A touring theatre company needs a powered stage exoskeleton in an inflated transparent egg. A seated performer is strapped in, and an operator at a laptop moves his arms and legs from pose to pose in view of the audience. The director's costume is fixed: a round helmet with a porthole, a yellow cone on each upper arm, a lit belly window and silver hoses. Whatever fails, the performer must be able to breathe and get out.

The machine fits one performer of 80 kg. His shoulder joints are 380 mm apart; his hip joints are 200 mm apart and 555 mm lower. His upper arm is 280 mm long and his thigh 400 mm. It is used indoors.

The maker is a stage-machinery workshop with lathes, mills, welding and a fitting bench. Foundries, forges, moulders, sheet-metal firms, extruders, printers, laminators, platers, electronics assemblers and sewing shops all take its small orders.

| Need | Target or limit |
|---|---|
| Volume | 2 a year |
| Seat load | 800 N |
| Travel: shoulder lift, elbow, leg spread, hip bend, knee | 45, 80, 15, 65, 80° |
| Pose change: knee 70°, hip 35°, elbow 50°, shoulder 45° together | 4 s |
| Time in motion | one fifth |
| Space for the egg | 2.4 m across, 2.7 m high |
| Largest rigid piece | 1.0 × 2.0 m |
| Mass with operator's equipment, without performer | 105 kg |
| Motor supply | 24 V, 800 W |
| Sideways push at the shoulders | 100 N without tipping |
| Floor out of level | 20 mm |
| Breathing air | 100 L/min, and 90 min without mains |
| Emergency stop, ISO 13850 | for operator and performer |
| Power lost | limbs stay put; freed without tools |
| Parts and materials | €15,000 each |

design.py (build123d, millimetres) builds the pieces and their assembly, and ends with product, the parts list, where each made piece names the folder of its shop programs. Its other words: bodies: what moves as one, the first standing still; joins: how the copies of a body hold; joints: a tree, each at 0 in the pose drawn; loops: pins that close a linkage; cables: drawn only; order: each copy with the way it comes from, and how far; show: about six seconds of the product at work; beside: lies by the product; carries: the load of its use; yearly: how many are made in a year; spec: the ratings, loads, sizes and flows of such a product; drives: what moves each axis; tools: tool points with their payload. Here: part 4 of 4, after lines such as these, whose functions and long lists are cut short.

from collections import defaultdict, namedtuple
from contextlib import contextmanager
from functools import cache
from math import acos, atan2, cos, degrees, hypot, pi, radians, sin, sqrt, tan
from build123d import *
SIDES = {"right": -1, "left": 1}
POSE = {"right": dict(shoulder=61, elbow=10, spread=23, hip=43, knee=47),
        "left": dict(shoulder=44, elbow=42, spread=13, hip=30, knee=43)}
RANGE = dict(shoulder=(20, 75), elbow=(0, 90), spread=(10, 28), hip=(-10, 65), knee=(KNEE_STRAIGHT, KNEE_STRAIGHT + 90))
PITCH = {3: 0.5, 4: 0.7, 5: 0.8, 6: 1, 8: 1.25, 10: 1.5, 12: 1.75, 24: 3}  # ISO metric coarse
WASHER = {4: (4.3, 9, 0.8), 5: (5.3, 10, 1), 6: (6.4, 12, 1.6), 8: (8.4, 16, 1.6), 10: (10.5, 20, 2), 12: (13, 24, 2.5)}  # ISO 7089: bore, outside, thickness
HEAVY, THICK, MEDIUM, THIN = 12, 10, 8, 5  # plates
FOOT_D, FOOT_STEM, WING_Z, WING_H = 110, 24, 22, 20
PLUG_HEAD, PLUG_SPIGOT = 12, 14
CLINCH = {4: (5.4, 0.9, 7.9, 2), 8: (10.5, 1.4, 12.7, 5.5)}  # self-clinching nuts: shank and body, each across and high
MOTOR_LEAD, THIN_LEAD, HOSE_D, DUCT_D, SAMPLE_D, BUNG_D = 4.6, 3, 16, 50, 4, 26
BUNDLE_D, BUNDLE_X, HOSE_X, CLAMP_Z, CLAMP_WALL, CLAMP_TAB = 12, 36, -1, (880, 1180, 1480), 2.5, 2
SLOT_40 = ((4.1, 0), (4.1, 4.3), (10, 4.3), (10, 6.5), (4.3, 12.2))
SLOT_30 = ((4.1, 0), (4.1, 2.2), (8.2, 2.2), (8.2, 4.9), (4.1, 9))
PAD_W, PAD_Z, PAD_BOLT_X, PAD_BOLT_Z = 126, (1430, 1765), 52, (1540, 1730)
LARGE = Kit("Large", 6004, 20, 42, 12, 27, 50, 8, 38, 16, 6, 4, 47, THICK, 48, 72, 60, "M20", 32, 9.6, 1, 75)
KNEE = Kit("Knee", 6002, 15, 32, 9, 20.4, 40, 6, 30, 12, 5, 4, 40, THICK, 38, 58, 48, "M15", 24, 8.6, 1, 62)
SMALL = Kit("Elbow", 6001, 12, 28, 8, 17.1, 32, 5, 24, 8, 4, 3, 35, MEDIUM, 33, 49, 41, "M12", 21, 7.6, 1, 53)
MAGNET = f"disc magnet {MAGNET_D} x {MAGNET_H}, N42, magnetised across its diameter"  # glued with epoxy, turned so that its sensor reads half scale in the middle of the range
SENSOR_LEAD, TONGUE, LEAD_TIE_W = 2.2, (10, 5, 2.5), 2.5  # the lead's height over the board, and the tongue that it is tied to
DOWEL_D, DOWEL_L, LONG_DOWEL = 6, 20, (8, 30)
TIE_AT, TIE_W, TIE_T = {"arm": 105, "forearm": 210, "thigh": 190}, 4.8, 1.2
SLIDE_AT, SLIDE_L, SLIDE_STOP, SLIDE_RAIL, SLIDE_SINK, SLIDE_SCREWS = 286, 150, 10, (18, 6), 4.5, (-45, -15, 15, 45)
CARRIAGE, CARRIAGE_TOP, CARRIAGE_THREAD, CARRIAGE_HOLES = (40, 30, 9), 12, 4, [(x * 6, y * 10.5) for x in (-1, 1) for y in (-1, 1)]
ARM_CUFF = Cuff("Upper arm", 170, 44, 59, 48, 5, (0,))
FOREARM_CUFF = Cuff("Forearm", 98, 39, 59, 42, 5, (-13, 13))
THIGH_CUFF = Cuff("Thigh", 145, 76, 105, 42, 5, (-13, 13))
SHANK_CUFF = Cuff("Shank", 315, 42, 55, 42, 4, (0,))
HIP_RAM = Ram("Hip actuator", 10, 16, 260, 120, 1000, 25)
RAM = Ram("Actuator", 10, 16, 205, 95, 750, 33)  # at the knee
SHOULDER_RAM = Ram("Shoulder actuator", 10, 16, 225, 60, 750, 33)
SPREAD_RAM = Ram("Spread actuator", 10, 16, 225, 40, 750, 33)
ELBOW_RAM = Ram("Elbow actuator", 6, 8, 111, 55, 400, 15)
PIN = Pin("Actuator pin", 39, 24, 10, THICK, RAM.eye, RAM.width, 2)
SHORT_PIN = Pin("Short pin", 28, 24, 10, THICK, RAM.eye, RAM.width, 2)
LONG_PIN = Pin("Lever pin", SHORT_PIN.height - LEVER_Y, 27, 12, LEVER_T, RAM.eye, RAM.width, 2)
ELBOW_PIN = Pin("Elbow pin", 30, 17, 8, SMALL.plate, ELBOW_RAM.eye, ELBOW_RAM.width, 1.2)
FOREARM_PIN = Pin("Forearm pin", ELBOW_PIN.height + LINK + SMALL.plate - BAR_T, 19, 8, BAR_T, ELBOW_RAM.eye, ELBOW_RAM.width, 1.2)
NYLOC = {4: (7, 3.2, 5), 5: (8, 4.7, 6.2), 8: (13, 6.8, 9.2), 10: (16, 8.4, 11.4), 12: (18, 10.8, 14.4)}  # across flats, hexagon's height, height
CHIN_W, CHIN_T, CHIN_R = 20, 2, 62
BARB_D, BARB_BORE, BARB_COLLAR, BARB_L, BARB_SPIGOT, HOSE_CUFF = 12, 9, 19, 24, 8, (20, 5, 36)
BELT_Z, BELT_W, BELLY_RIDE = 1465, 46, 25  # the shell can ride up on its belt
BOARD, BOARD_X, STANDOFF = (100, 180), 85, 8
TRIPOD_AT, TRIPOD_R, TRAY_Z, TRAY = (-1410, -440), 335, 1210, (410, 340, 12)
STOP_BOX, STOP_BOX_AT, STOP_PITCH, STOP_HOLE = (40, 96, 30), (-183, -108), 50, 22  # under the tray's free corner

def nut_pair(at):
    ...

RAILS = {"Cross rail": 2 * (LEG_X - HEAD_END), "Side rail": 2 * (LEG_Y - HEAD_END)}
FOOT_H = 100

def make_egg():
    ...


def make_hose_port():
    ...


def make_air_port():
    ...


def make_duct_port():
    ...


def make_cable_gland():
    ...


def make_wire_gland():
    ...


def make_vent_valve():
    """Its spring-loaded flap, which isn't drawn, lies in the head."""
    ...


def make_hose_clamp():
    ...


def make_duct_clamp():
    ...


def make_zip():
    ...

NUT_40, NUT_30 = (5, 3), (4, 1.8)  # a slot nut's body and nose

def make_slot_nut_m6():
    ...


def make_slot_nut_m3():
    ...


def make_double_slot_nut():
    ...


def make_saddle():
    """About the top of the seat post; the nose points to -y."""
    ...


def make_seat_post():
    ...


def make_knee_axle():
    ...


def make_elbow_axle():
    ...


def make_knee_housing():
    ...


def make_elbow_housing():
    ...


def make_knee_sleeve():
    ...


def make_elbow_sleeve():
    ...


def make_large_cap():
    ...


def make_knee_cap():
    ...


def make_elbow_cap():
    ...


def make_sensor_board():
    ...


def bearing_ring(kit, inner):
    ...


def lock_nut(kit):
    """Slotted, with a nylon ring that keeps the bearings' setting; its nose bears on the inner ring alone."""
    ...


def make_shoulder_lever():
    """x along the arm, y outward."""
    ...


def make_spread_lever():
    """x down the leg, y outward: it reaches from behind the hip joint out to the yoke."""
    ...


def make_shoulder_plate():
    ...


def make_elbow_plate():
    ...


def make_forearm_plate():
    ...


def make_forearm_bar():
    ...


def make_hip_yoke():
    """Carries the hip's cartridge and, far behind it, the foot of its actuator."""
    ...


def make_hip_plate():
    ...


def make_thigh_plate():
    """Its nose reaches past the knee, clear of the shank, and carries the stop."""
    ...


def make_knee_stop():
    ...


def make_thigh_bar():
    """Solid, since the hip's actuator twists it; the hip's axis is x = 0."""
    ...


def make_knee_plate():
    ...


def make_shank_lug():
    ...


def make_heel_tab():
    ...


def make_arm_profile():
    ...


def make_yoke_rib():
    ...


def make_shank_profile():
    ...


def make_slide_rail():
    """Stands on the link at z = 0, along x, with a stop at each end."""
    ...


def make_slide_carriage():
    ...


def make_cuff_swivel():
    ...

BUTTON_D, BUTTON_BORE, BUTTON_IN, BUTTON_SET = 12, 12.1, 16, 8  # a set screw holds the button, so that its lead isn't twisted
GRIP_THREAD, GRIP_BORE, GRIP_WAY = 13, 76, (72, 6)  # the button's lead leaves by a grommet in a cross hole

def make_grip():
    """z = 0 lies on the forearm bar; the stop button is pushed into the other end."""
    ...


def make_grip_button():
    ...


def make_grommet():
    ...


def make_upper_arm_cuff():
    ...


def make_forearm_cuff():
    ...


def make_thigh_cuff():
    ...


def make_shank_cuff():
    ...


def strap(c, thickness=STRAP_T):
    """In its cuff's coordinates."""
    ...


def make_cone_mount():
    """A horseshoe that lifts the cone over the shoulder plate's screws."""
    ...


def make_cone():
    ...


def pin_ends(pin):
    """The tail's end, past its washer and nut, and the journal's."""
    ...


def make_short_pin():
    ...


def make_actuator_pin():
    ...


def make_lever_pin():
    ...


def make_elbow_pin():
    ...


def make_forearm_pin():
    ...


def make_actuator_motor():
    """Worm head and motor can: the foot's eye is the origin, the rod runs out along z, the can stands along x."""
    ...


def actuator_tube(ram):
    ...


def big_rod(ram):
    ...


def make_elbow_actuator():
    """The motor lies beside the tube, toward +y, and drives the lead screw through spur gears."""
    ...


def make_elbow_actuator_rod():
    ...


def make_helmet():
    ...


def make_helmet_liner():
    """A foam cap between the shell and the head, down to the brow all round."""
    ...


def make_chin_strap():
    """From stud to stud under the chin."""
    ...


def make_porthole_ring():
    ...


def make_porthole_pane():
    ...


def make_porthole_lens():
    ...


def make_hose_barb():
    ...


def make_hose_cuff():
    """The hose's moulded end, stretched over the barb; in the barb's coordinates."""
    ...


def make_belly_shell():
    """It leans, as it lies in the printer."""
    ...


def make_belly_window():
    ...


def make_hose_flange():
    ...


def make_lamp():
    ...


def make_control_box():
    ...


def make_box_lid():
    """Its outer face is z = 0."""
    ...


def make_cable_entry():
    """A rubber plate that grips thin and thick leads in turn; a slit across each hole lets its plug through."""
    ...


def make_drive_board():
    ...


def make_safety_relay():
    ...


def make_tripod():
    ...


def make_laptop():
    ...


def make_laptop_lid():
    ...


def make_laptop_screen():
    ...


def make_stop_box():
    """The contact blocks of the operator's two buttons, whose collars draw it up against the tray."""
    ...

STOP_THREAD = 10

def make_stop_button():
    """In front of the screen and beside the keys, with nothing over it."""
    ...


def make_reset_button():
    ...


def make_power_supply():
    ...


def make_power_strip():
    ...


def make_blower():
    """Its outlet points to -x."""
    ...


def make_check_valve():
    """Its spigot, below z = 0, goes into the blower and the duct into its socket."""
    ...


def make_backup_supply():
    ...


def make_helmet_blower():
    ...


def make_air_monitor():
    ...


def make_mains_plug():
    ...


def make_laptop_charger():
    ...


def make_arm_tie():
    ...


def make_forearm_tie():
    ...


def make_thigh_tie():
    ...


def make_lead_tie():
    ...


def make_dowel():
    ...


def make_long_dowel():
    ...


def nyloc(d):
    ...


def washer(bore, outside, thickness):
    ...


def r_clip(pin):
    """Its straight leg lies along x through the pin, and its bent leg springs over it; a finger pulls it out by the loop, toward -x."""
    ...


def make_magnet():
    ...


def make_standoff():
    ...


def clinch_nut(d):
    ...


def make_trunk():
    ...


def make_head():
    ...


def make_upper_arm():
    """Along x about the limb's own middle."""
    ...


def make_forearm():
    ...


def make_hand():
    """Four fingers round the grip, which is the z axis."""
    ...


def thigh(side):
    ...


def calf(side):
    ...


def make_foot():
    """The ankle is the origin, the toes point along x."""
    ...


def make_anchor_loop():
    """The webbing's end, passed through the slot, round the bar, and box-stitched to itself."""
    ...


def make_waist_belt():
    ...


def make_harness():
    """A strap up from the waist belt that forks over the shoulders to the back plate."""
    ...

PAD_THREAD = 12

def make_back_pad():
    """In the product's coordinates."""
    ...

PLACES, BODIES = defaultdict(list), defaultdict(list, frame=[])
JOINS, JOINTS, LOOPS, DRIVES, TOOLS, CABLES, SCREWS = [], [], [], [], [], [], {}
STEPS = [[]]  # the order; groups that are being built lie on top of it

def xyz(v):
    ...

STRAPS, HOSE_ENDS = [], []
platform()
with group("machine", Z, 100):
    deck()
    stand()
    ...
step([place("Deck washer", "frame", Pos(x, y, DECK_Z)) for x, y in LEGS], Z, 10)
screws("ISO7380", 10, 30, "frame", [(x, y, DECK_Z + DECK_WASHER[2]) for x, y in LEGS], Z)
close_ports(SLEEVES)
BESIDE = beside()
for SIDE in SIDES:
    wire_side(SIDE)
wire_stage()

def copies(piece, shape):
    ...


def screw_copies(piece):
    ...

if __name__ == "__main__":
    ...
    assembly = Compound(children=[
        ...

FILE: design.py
        *copies("Magnet", make_magnet()),  # Magnet
        *copies("Large cap", make_large_cap()),  # Large cap
        *copies("Sensor board", make_sensor_board()),  # Sensor board
        *copies("Lead tie", make_lead_tie()),  # Lead tie
        *copies("Spread lever", make_spread_lever()),  # Spread lever
        *copies("Dowel", make_dowel()),  # Dowel
        *copies("Actuator pin", make_actuator_pin()),  # Actuator pin
        *copies("Short pin", make_short_pin()),  # Short pin
        *copies("Washer M10", washer(*WASHER[10])),  # Washer M10
        *copies("Nylon nut M10", nyloc(10)),  # Nylon nut M10
        *copies("Lever pin", make_lever_pin()),  # Lever pin
        *copies("Washer M12", washer(*WASHER[12])),  # Washer M12
        *copies("Nylon nut M12", nyloc(12)),  # Nylon nut M12
        *copies("Actuator motor", make_actuator_motor()),  # Actuator motor
        *copies("Actuator tube", actuator_tube(RAM)),  # Actuator tube
        *copies("Actuator rod", big_rod(RAM)),  # Actuator rod
        *copies("Spread actuator motor", make_actuator_motor()),  # Spread actuator motor
        *copies("Spread actuator tube", actuator_tube(SPREAD_RAM)),  # Spread actuator tube
        *copies("Spread actuator rod", big_rod(SPREAD_RAM)),  # Spread actuator rod
        *copies("Shoulder actuator motor", make_actuator_motor()),  # Shoulder actuator motor
        *copies("Shoulder actuator tube", actuator_tube(SHOULDER_RAM)),  # Shoulder actuator tube
        *copies("Shoulder actuator rod", big_rod(SHOULDER_RAM)),  # Shoulder actuator rod
        *copies("R-clip 10", r_clip(PIN)),  # R-clip 10
        *copies("Yoke rib", make_yoke_rib()),  # Yoke rib
        *copies("Double slot nut", make_double_slot_nut()),  # Double slot nut
        *copies("Hip yoke", make_hip_yoke()),  # Hip yoke
        *copies("Thigh bar", make_thigh_bar()),  # Thigh bar
        *copies("Hip plate", make_hip_plate()),  # Hip plate
        *copies("Thigh cuff", make_thigh_cuff()),  # Thigh cuff
        *copies("Washer M6", washer(*WASHER[6])),  # Washer M6
        *copies("Thigh plate", make_thigh_plate()),  # Thigh plate
        *copies("Knee stop", make_knee_stop()),  # Knee stop
        *copies("Thigh tie", make_thigh_tie()),  # Thigh tie
        *copies("Hip actuator motor", make_actuator_motor()),  # Hip actuator motor
        *copies("Hip actuator tube", actuator_tube(HIP_RAM)),  # Hip actuator tube
        *copies("Hip actuator rod", big_rod(HIP_RAM)),  # Hip actuator rod
        *copies("Knee housing", make_knee_housing()),  # Knee housing
        *copies("Bearing 6002 outer ring", bearing_ring(KNEE, inner=False)),  # Bearing 6002 outer ring
        *copies("Bearing 6002 inner ring", bearing_ring(KNEE, inner=True)),  # Bearing 6002 inner ring
        *copies("Knee axle", make_knee_axle()),  # Knee axle
        *copies("Knee sleeve", make_knee_sleeve()),  # Knee sleeve
        *copies("Lock nut M15", lock_nut(KNEE)),  # Lock nut M15
        *copies("Knee cap", make_knee_cap()),  # Knee cap
        *copies("Shank profile", make_shank_profile()),  # Shank profile
        *copies("Slot nut M6", make_slot_nut_m6()),  # Slot nut M6
        *copies("Slot nut M3", make_slot_nut_m3()),  # Slot nut M3
        *copies("Knee plate", make_knee_plate()),  # Knee plate
        *copies("Shank lug", make_shank_lug()),  # Shank lug
        *copies("Long dowel", make_long_dowel()),  # Long dowel
        *copies("Slide rail", make_slide_rail()),  # Slide rail
        *copies("Slide carriage", make_slide_carriage()),  # Slide carriage
        *copies("Cuff swivel", make_cuff_swivel()),  # Cuff swivel
        *copies("Shank cuff", make_shank_cuff()),  # Shank cuff
        *copies("Heel tab", make_heel_tab()),  # Heel tab
        *copies("Shoulder lever", make_shoulder_lever()),  # Shoulder lever
        *copies("Shoulder plate", make_shoulder_plate()),  # Shoulder plate
        *copies("Arm profile", make_arm_profile()),  # Arm profile
        *copies("Upper arm cuff", make_upper_arm_cuff()),  # Upper arm cuff
        *copies("Cone mount", make_cone_mount()),  # Cone mount
        *copies("Cone", make_cone()),  # Cone
        *copies("Elbow plate", make_elbow_plate()),  # Elbow plate
        *copies("Elbow pin", make_elbow_pin()),  # Elbow pin
        *copies("Nylon nut M8", nyloc(8)),  # Nylon nut M8
        *copies("Elbow housing", make_elbow_housing()),  # Elbow housing
        *copies("Bearing 6001 outer ring", bearing_ring(SMALL, inner=False)),  # Bearing 6001 outer ring
        *copies("Bearing 6001 inner ring", bearing_ring(SMALL, inner=True)),  # Bearing 6001 inner ring
        *copies("Elbow axle", make_elbow_axle()),  # Elbow axle
        *copies("Elbow sleeve", make_elbow_sleeve()),  # Elbow sleeve
        *copies("Lock nut M12", lock_nut(SMALL)),  # Lock nut M12
        *copies("Elbow cap", make_elbow_cap()),  # Elbow cap
        *copies("Forearm plate", make_forearm_plate()),  # Forearm plate
        *copies("Forearm bar", make_forearm_bar()),  # Forearm bar
        *copies("Washer M5", washer(*WASHER[5])),  # Washer M5
        *copies("Nylon nut M5", nyloc(5)),  # Nylon nut M5
        *copies("Forearm pin", make_forearm_pin()),  # Forearm pin
        *copies("Forearm cuff", make_forearm_cuff()),  # Forearm cuff
        *copies("Grip", make_grip()),  # Grip
        *copies("Grommet", make_grommet()),  # Grommet
        *copies("Washer M8", washer(*WASHER[8])),  # Washer M8
        *copies("Grip button", make_grip_button()),  # Grip button
        *copies("Elbow actuator", make_elbow_actuator()),  # Elbow actuator
        *copies("Elbow actuator rod", make_elbow_actuator_rod()),  # Elbow actuator rod
        *copies("R-clip 6", r_clip(ELBOW_PIN)),  # R-clip 6
        *copies("Arm tie", make_arm_tie()),  # Arm tie
        *copies("Forearm tie", make_forearm_tie()),  # Forearm tie
        *copies("Saddle", make_saddle()),  # Saddle
        *copies("Seat post", make_seat_post()),  # Seat post
        *copies("Back pad", make_back_pad()),  # Back pad
        *copies("Control box", make_control_box()),  # Control box
        *copies("Standoff", make_standoff()),  # Standoff
        *copies("Cable entry", make_cable_entry()),  # Cable entry
        *copies("Clinch nut", clinch_nut(4)),  # Clinch nut
        *copies("Drive board", make_drive_board()),  # Drive board
        *copies("Safety relay", make_safety_relay()),  # Safety relay
        *copies("Box lid", make_box_lid()),  # Box lid
        *copies("Trunk", make_trunk()),  # Trunk
        *copies("Head", make_head()),  # Head
        *copies("Upper arm", make_upper_arm()),  # Upper arm
        *copies("Forearm", make_forearm()),  # Forearm
        *copies("Hand", make_hand()),  # Hand
        *copies("Right thigh", thigh("right")),  # Right thigh
        *copies("Right calf", calf("right")),  # Right calf
        *copies("Foot", make_foot()),  # Foot
        *copies("Left thigh", thigh("left")),  # Left thigh
        *copies("Left calf", calf("left")),  # Left calf
        *copies("Thigh strap", strap(THIGH_CUFF)),  # Thigh strap
        *copies("Shank strap", strap(SHANK_CUFF)),  # Shank strap
        *copies("Upper arm strap", strap(ARM_CUFF)),  # Upper arm strap
        *copies("Forearm strap", strap(FOREARM_CUFF)),  # Forearm strap
        *copies("Belly shell", make_belly_shell()),  # Belly shell
        *copies("Belly window", make_belly_window()),  # Belly window
        *copies("Hose flange", make_hose_flange()),  # Hose flange
        *copies("Nylon nut M4", nyloc(4)),  # Nylon nut M4
        *copies("Hose barb", make_hose_barb()),  # Hose barb
        *copies("Hose cuff", make_hose_cuff()),  # Hose cuff
        *copies("Lamp", make_lamp()),  # Lamp
        *copies("Waist belt", make_waist_belt()),  # Waist belt
        *copies("Harness", make_harness()),  # Harness
        *copies("Anchor loop", make_anchor_loop()),  # Anchor loop
        *copies("Helmet", make_helmet()),  # Helmet
        *copies("Helmet liner", make_helmet_liner()),  # Helmet liner
        *copies("Chin strap", make_chin_strap()),  # Chin strap
        *copies("Washer M4", washer(*WASHER[4])),  # Washer M4
        *copies("Porthole pane", make_porthole_pane()),  # Porthole pane
        *copies("Porthole ring", make_porthole_ring()),  # Porthole ring
        *copies("Porthole lens", make_porthole_lens()),  # Porthole lens
        *copies("Egg", make_egg()),  # Egg
        *copies("Zip", make_zip()),  # Zip
        *copies("Hose port", make_hose_port()),  # Hose port
        *copies("Wire gland", make_wire_gland()),  # Wire gland
        *copies("Air port", make_air_port()),  # Air port
        *copies("Duct port", make_duct_port()),  # Duct port
        *copies("Cable gland", make_cable_gland()),  # Cable gland
        *copies("Vent valve", make_vent_valve()),  # Vent valve
        *copies("Hose clamp", make_hose_clamp()),  # Hose clamp
        *copies("Duct clamp", make_duct_clamp()),  # Duct clamp
        *copies("Tripod", make_tripod()),  # Tripod
        *copies("Stop button", make_stop_button()),  # Stop button
        *copies("Reset button", make_reset_button()),  # Reset button
        *copies("Stop box", make_stop_box()),  # Stop box
        *copies("Laptop", make_laptop()),  # Laptop
        *copies("Laptop lid", make_laptop_lid()),  # Laptop lid
        *copies("Laptop screen", make_laptop_screen()),  # Laptop screen
        *copies("Power supply", make_power_supply()),  # Power supply
        *copies("Blower", make_blower()),  # Blower
        *copies("Check valve", make_check_valve()),  # Check valve
        *copies("Backup supply", make_backup_supply()),  # Backup supply
        *copies("Helmet blower", make_helmet_blower()),  # Helmet blower
        *copies("Air monitor", make_air_monitor()),  # Air monitor
        *copies("Power strip", make_power_strip()),  # Power strip
        *copies("Laptop charger", make_laptop_charger()),  # Laptop charger
        *copies("Mains plug", make_mains_plug()),  # Mains plug
        *screw_copies("Countersunk screw M3x6"),  # Countersunk screw M3x6
        *screw_copies("Countersunk screw M4x12"),  # Countersunk screw M4x12
        *screw_copies("Countersunk screw M5x16"),  # Countersunk screw M5x16
        *screw_copies("Countersunk screw M5x40"),  # Countersunk screw M5x40
        *screw_copies("Countersunk screw M6x16"),  # Countersunk screw M6x16
        *screw_copies("Countersunk screw M6x20"),  # Countersunk screw M6x20
        *screw_copies("Countersunk screw M8x25"),  # Countersunk screw M8x25
        *screw_copies("Cap screw M3x8"),  # Cap screw M3x8
        *screw_copies("Cap screw M3x12"),  # Cap screw M3x12
        *screw_copies("Cap screw M4x16"),  # Cap screw M4x16
        *screw_copies("Cap screw M5x20"),  # Cap screw M5x20
        *screw_copies("Cap screw M6x16"),  # Cap screw M6x16
        *screw_copies("Cap screw M6x20"),  # Cap screw M6x20
        *screw_copies("Cap screw M6x25"),  # Cap screw M6x25
        *screw_copies("Cap screw M8x20"),  # Cap screw M8x20
        *screw_copies("Cap screw M8x22"),  # Cap screw M8x22
        *screw_copies("Cap screw M8x25"),  # Cap screw M8x25
        *screw_copies("Cap screw M8x30"),  # Cap screw M8x30
        *screw_copies("Button screw M4x8"),  # Button screw M4x8
        *screw_copies("Button screw M4x20"),  # Button screw M4x20
        *screw_copies("Button screw M6x8"),  # Button screw M6x8
        *screw_copies("Button screw M6x14"),  # Button screw M6x14
        *screw_copies("Button screw M6x20"),  # Button screw M6x20
        *screw_copies("Button screw M6x25"),  # Button screw M6x25
        *screw_copies("Button screw M8x12"),  # Button screw M8x12
        *screw_copies("Button screw M8x16"),  # Button screw M8x16
        *screw_copies("Button screw M8x25"),  # Button screw M8x25
        *screw_copies("Button screw M10x30"),  # Button screw M10x30
        *screw_copies("Set screw M4x5"),  # Set screw M4x5
        *screw_copies("Tapping screw 2.2x6.5"),  # Tapping screw 2.2x6.5
        *screw_copies("Tapping screw 2.9x9.5"),  # Tapping screw 2.9x9.5
        *screw_copies("Tapping screw 4.2x19"),  # Tapping screw 4.2x19
        *screw_copies("Tapping screw 4.2x25"),  # Tapping screw 4.2x25
    ])


def made(piece, material, finish, **more):
    return piece, {"folder": piece.lower().replace(" ", "_"), "material": material, "finish": finish, **more}


def bought(piece, name, material=None, finish=None, grams=None, **more):
    return piece, {key: value for key, value in dict(bought=name, material=material, finish=finish, grams=grams, **more).items() if value}


def thread(male, d, start, end, pitch=None):
    return {"male": male, "d": d, "pitch": pitch or PITCH[d], "from": list(start), "to": list(end)}


def nut_threads(slot, size, d, holes):
    return [thread(False, d, (x, y, size[1] - slot[1][1]), (x, y, -slot[1][1] - size[0])) for x, y in holes]


def ram_name(ram):
    gearing = "spur gears and self-locking lead screw" if ram is ELBOW_RAM else "self-locking worm and screw"
    return f"linear actuator 24 V {ram.newtons} N {ram.speed} mm/s, stroke {ram.stroke}, {gearing}, with limit switches and end stops"


def pin_thread(pin):
    """Where the tail's thread ends, and its tip."""
    return 3 - pin.grip, pin_ends(pin)[0]


ALU, PROFILE, SHEET, STEEL, TOUGH = "aluminium 6061-T6", "aluminium 6063-T6", "aluminium 5052-H32", "mild steel S235", "alloy steel 42CrMo4"
YELLOW, SUIT, SKIN = "#e8b80c paint", "#e8500f plastic", "#d08a68 plastic"
KITS, CUFFS = (LARGE, KNEE, SMALL), (ARM_CUFF, FOREARM_CUFF, THIGH_CUFF, SHANK_CUFF)
EGG = "inflatable clear ball 2100 x 2300, 0.8 mm film, with ports and an airtight zip that opens from both sides"
RINGLOCK = "ringlock ledger end with wedge, for 48.3 tube"
SLIDE = f"miniature ball slide MGW9C, rail {SLIDE_L} with end stops"
WEBBING = f"webbing belt {BELT_W} x 900 with shoulder straps, four anchor loops and one quick-release buckle"

PIECES = [
    *(made(piece, STEEL, "zinc steel") for piece in ("Leg tube", "Rosette", "Leg cap", *RAILS)),
    made("Leg plug", STEEL, "zinc steel", threads=[thread(False, FOOT_STEM, (0, 0, 0), (0, 0, PLUG_HEAD + PLUG_SPIGOT))]),
    made("Deck", ALU, "polished aluminium"), made("Cross rib", PROFILE, "aluminium"), made("Side rib", PROFILE, "aluminium"),
    *(made(piece, PROFILE, "aluminium") for piece in ("Post", "Brace", "Arm profile", "Yoke rib", "Shank profile")),
    *(made(piece, SHEET, "aluminium") for piece in ("Gusset", "Brace clip", "Top brace clip", "Control box", "Box lid")),
    *(made(piece, ALU, "aluminium") for piece in ("Back plate", "Saddle arm", "Shoulder plate", "Elbow plate", "Forearm plate", "Hip yoke", "Hip plate", "Thigh bar", "Thigh plate", "Knee plate",
                                                   "Shank lug", "Heel tab", "Grip", "Hose barb", "Shoulder lever", "Spread lever", *(f"{kit.name} housing" for kit in KITS))),
    made("Knee stop", ALU, "aluminium"), *(made(piece, STEEL, "zinc steel") for piece in ("Cuff swivel", *(f"{kit.name} sleeve" for kit in KITS))),
    *(made(f"{kit.name} axle", TOUGH, "zinc steel") for kit in KITS),
    *(made(pin.name, TOUGH, "zinc steel", threads=[thread(True, pin.thread, *((0, 0, z) for z in pin_thread(pin)))]) for pin in (PIN, SHORT_PIN, LONG_PIN, ELBOW_PIN, FOREARM_PIN)),
    made("Forearm bar", ALU, "aluminium"),
    *(made(piece, "PA12", "black plastic") for piece in (*(f"{kit.name} cap" for kit in KITS), *(f"{c.name} cuff" for c in CUFFS))),
    *(made(piece, "PA12", YELLOW) for piece in ("Helmet", "Cone", "Belly shell", "Hose flange")),
    made("Cone mount", ALU, "black paint"), made("Porthole ring", "PA12", "black plastic"), made("Porthole pane", "acrylic", "clear"), made("Porthole lens", "acrylic", "white plastic"), made("Belly window", "acrylic", "#33303a plastic"),
    made("Cable entry", "rubber EPDM", "black rubber"), made("Drive board", "FR4", "green plastic"), made("Sensor board", "FR4", "green plastic"),
    bought("Rail head", RINGLOCK, "cast steel", "zinc steel"), bought("Wedge", RINGLOCK, STEEL, "zinc steel"),
    bought("Levelling foot", "levelling foot M24, pad 110", STEEL, "zinc steel", threads=[thread(True, FOOT_STEM, (0, 0, 16), (0, 0, FOOT_H))]),
    bought("Wing nut", "scaffold jack wing nut M24", STEEL, "zinc steel", threads=[thread(False, FOOT_STEM, (0, 0, 0), (0, 0, WING_H))]),
    bought("Egg", EGG, "TPU", "clear", flexible=True), bought("Zip", EGG, "TPU", "black plastic"),  # made to order by a maker of inflatables; its welded seams are left off
    *(bought(piece, EGG, "TPU", "clear") for piece in ("Hose port", "Air port", "Duct port")),
    *(bought(piece, f"slit sealing bung {BUNG_D} for {leads}", "rubber EPDM", "grey rubber") for piece, leads in (("Cable gland", "four leads"), ("Wire gland", "one lead"))),
    bought("Vent valve", f"relief valve for inflatables, {DUCT_D} spigot, shuts under 250 Pa", "ABS", "white plastic"), bought("Check valve", f"flap check valve for a {DUCT_D} duct", "ABS", "black plastic"),
    *(bought(piece, f"worm-drive hose clamp DIN 3017, {span}", "stainless steel 304", "stainless steel") for piece, span in (("Hose clamp", "25 to 40"), ("Duct clamp", "40 to 60"))),
    bought("Hose cuff", f"end cuff of a {HOSE_D} x {BARB_D} air hose", "rubber EPDM", "grey rubber"),
    *(bought(piece, f"P-clip DIN 3016, {bore} x 20, rubber-lined", STEEL, "zinc steel") for piece, bore in (("Cable clip", BUNDLE_D), ("Hose clip", HOSE_D))),
    *(bought(f"{link.title()} tie", f"cable tie {TIE_W} x 200", "PA6", "white plastic") for link in TIE_AT),
    bought("Lead tie", f"cable tie {LEAD_TIE_W} x 100", "PA6", "black plastic"), bought("Grommet", f"sleeve grommet {GRIP_WAY[1]} x {THIN_LEAD}", "rubber EPDM", "black rubber"),
    bought("Dowel", f"ISO2338 {DOWEL_D}x{DOWEL_L}"), bought("Long dowel", "ISO2338 {}x{}".format(*LONG_DOWEL)),
    bought("Slide rail", SLIDE, "stainless steel 304", "stainless steel"),
    bought("Slide carriage", SLIDE, "stainless steel 304", "stainless steel", 40, threads=[thread(False, 3, (x, y, CARRIAGE_TOP), (x, y, CARRIAGE_TOP - CARRIAGE_THREAD)) for x, y in CARRIAGE_HOLES]),
    bought("Slot nut M8", "slot nut M8, slot 8, 40 series", STEEL, "zinc steel", threads=nut_threads(SLOT_40, NUT_40, 8, [(0, 0)])),
    *(bought(f"Slot nut M{d}", f"slot nut M{d}, slot 8, 30 series", STEEL, "zinc steel", threads=nut_threads(SLOT_30, NUT_30, d, [(0, 0)])) for d in (3, 6)),
    bought("Double slot nut", "double slot nut 2 x M6, slot 8, 30 series", STEEL, "zinc steel", threads=nut_threads(SLOT_30, NUT_30, 6, nut_pair(0))),
    bought("Saddle", "bicycle saddle on a 22.2 seat post", "PP", "black plastic", 350), bought("Seat post", "bicycle saddle on a 22.2 seat post", STEEL, "chrome"),
    bought("Back pad", "upholstered back rest with four M6 inserts", "PP", "black plastic", 600,
           threads=[thread(False, 6, (x, -THICK, z), (x, -THICK - PAD_THREAD, z)) for x in (-PAD_BOLT_X, PAD_BOLT_X) for z in PAD_BOLT_Z]),
    *(bought(piece, WEBBING, "fabric", "black fabric") for piece in ("Waist belt", "Harness", "Anchor loop")),
    bought("Chin strap", f"chin strap {CHIN_W} with quick-release buckle", "fabric", "black fabric"),
    *(bought(f"{c.name} strap", f"hook-and-loop strap {c.strap} x {round(2 * pi * c.radius + 80, -1):.0f}", "fabric", "black fabric") for c in CUFFS),
    bought("Helmet liner", "helmet liner cap", "foam", "dark grey foam"),
    *(bought(f"Bearing {kit.bearing} {ring} ring", f"BEARING {kit.bearing}") for kit in KITS for ring in ("inner", "outer")),
    *(bought(f"Lock nut {kit.nut}", f"self-locking shaft nut GUK {kit.nut}x{kit.pitch}", STEEL, "steel", threads=[thread(False, kit.bore, (0, 0, 0), (0, 0, kit.nut_t), kit.pitch)]) for kit in KITS),
    bought("Magnet", MAGNET, "steel", "chrome"),
    *(part for ram in (RAM, HIP_RAM, SHOULDER_RAM, SPREAD_RAM)
      for part in (bought(f"{ram.name} motor", ram_name(ram), ALU, "black paint", 900), bought(f"{ram.name} tube", ram_name(ram), ALU, "aluminium", round(0.45 * ram.closed)),
                   bought(f"{ram.name} rod", ram_name(ram), ALU, "aluminium", round(0.7 * ram.closed)))),
    bought(ELBOW_RAM.name, ram_name(ELBOW_RAM), ALU, "aluminium", 300), bought(f"{ELBOW_RAM.name} rod", ram_name(ELBOW_RAM), ALU, "aluminium", 30),
    bought("Grip button", f"push button {BUTTON_D} mm, 24 V 2 A, two contacts, normally closed", "PA6", "red plastic"),
    bought("Stop box", "control box with two normally closed contacts and one normally open, 24 V 3 A, and a cable grip", "PC", "black plastic", 110,
           threads=[thread(False, STOP_HOLE, (0, way * STOP_PITCH / 2, 0), (0, way * STOP_PITCH / 2, -STOP_THREAD - 2), 1.5) for way in (-1, 1)]),
    *(bought(piece, name, "PC", finish, threads=[thread(True, STOP_HOLE, (0, 0, -2), (0, 0, -TRAY[2] - STOP_THREAD), 1.5)]) for piece, name, finish in (
        ("Stop button", "emergency stop head 22 mm, mushroom 40, turned to release", "red plastic"), ("Reset button", "push button head 22 mm, flush", "blue plastic"))),
    bought("Safety relay", "two-channel safety relay 24 V with cross-fault detection, input for a reset button, two force-guided 40 A contacts in series and terminals", "PA6", "dark grey plastic", 150),
    bought("Lamp", "LED lamp 24 V 1 W", "PC", "white plastic"),
    bought("Tripod", "projector tripod with tray, 35 mm pole", ALU, "black paint", 3200),
    bought("Laptop", "laptop 16 inch", ALU, "aluminium", 1400), bought("Laptop lid", "laptop 16 inch", ALU, "black paint", 500), bought("Laptop screen", "laptop 16 inch", "glass", "#25b9dc plastic", 100),
    bought("Power supply", "enclosed power supply 24 V 800 W, fused and earthed, with covered terminals", ALU, "#c8d2c0 paint", 2100), bought("Power strip", "power strip, three sockets", "ABS", "white plastic", 200),
    bought("Mains plug", "earthed mains plug", "PVC", "white plastic"), bought("Laptop charger", "laptop charger 65 W, double-insulated", "PC", "white plastic", 70),
    bought("Blower", "blower 24 V 24 W, 15 L/s at 550 Pa, with inlet guard", "PA6", "black plastic", 500),
    bought("Helmet blower", "breathing-air blower 24 V 20 W, 120 L/min at 3 kPa, with filter and low-flow alarm", "ABS", "black plastic", 450),
    bought("Air monitor", "carbon dioxide and pressure monitor 24 V 3 W, with sampling pump and siren", "ABS", "black plastic", 250),
    bought("Backup supply", "DC backup supply 24 V 5 A, earthed, 6 Ah LiFePO4 battery with protection and thermistor, buzzer, three fused outputs", ALU, "black paint", 2200),
    *(bought(piece, f"performer's stand-in, {part}", "foam", finish, prop=True) for piece, part, finish in (
        ("Trunk", "trunk and head", SUIT), ("Head", "trunk and head", SKIN), ("Upper arm", "upper arm", SUIT), ("Forearm", "forearm and hand", SUIT), ("Hand", "forearm and hand", SKIN),
        *((piece, "jointed leg", SUIT) for piece in ("Right thigh", "Left thigh", "Right calf", "Left calf")), ("Foot", "jointed leg", SKIN))),
    *(bought(piece, size, finish="stainless steel") for piece, (*_, size) in SCREWS.items()),
    *(bought(f"Nylon nut M{d}", f"ISO10511 M{d}") for d in NYLOC),
    *(bought(f"Washer M{d}", f"ISO7089 M{d}") for d in WASHER),
    *(bought(f"R-clip {pin.bore}", f"R-clip, wire {pin.wire}, for a {pin.bore} mm pin", "spring steel", "zinc steel", flexible=True) for pin in (PIN, ELBOW_PIN)),
    bought("Deck washer", "large washer ISO 7093, for M10", "stainless steel 304", "stainless steel"),
    bought("Deck nut", "self-clinching nut for M8", STEEL, "zinc steel", threads=[thread(False, 8, (0, 0, CLINCH[8][3]), (0, 0, -CLINCH[8][1]))]),
    bought("Standoff", f"STANDOFF M3x{STANDOFF}"), bought("Clinch nut", "CLINCH M4"),
]


def pose(right, left):
    """A move to these angles of shoulder, elbow, spread, hip and knee."""
    return {f"{side} {axis}": angle - POSE[side][axis] for side, angles in zip(SIDES, (right, left)) for axis, angle in zip(RANGE, angles)}


product = {
    "name": "Stage exoskeleton in an inflated egg",
    "yearly": 2,
    "pieces": dict(PIECES),
    "bodies": dict(BODIES),
    "joins": JOINS,
    "joints": JOINTS,
    "loops": LOOPS,
    "drives": DRIVES,
    "tools": TOOLS,
    "cables": CABLES,
    "order": STEPS[0],
    "beside": BESIDE,
    "carries": [{"on": ["Saddle-1"], "newtons": 800}],
    "show": [{"move": pose((24, 48, 13, 64, 88), (24, 80, 20, 56, 88)), "seconds": 2.5, "steady": True},  # crouch
             {"move": pose((74, 2, 27, 26, 14), (74, 24, 27, 18, 14)), "seconds": 3.6, "steady": True},  # spread wide
             {"move": pose(*(POSE[side].values() for side in SIDES)), "seconds": 1.7, "steady": True}],
    "spec": {"grams": 105000, "volts": 24, "watts": 800,
             "flows": [{"of": "air", "bar": 0.003, "in": xyz(end - way * (HOSE_CUFF[2] + BARB_SPIGOT - 1)), "out": xyz(end - way), "bore": BARB_BORE - 1} for _, end, way in HOSE_ENDS]},
}
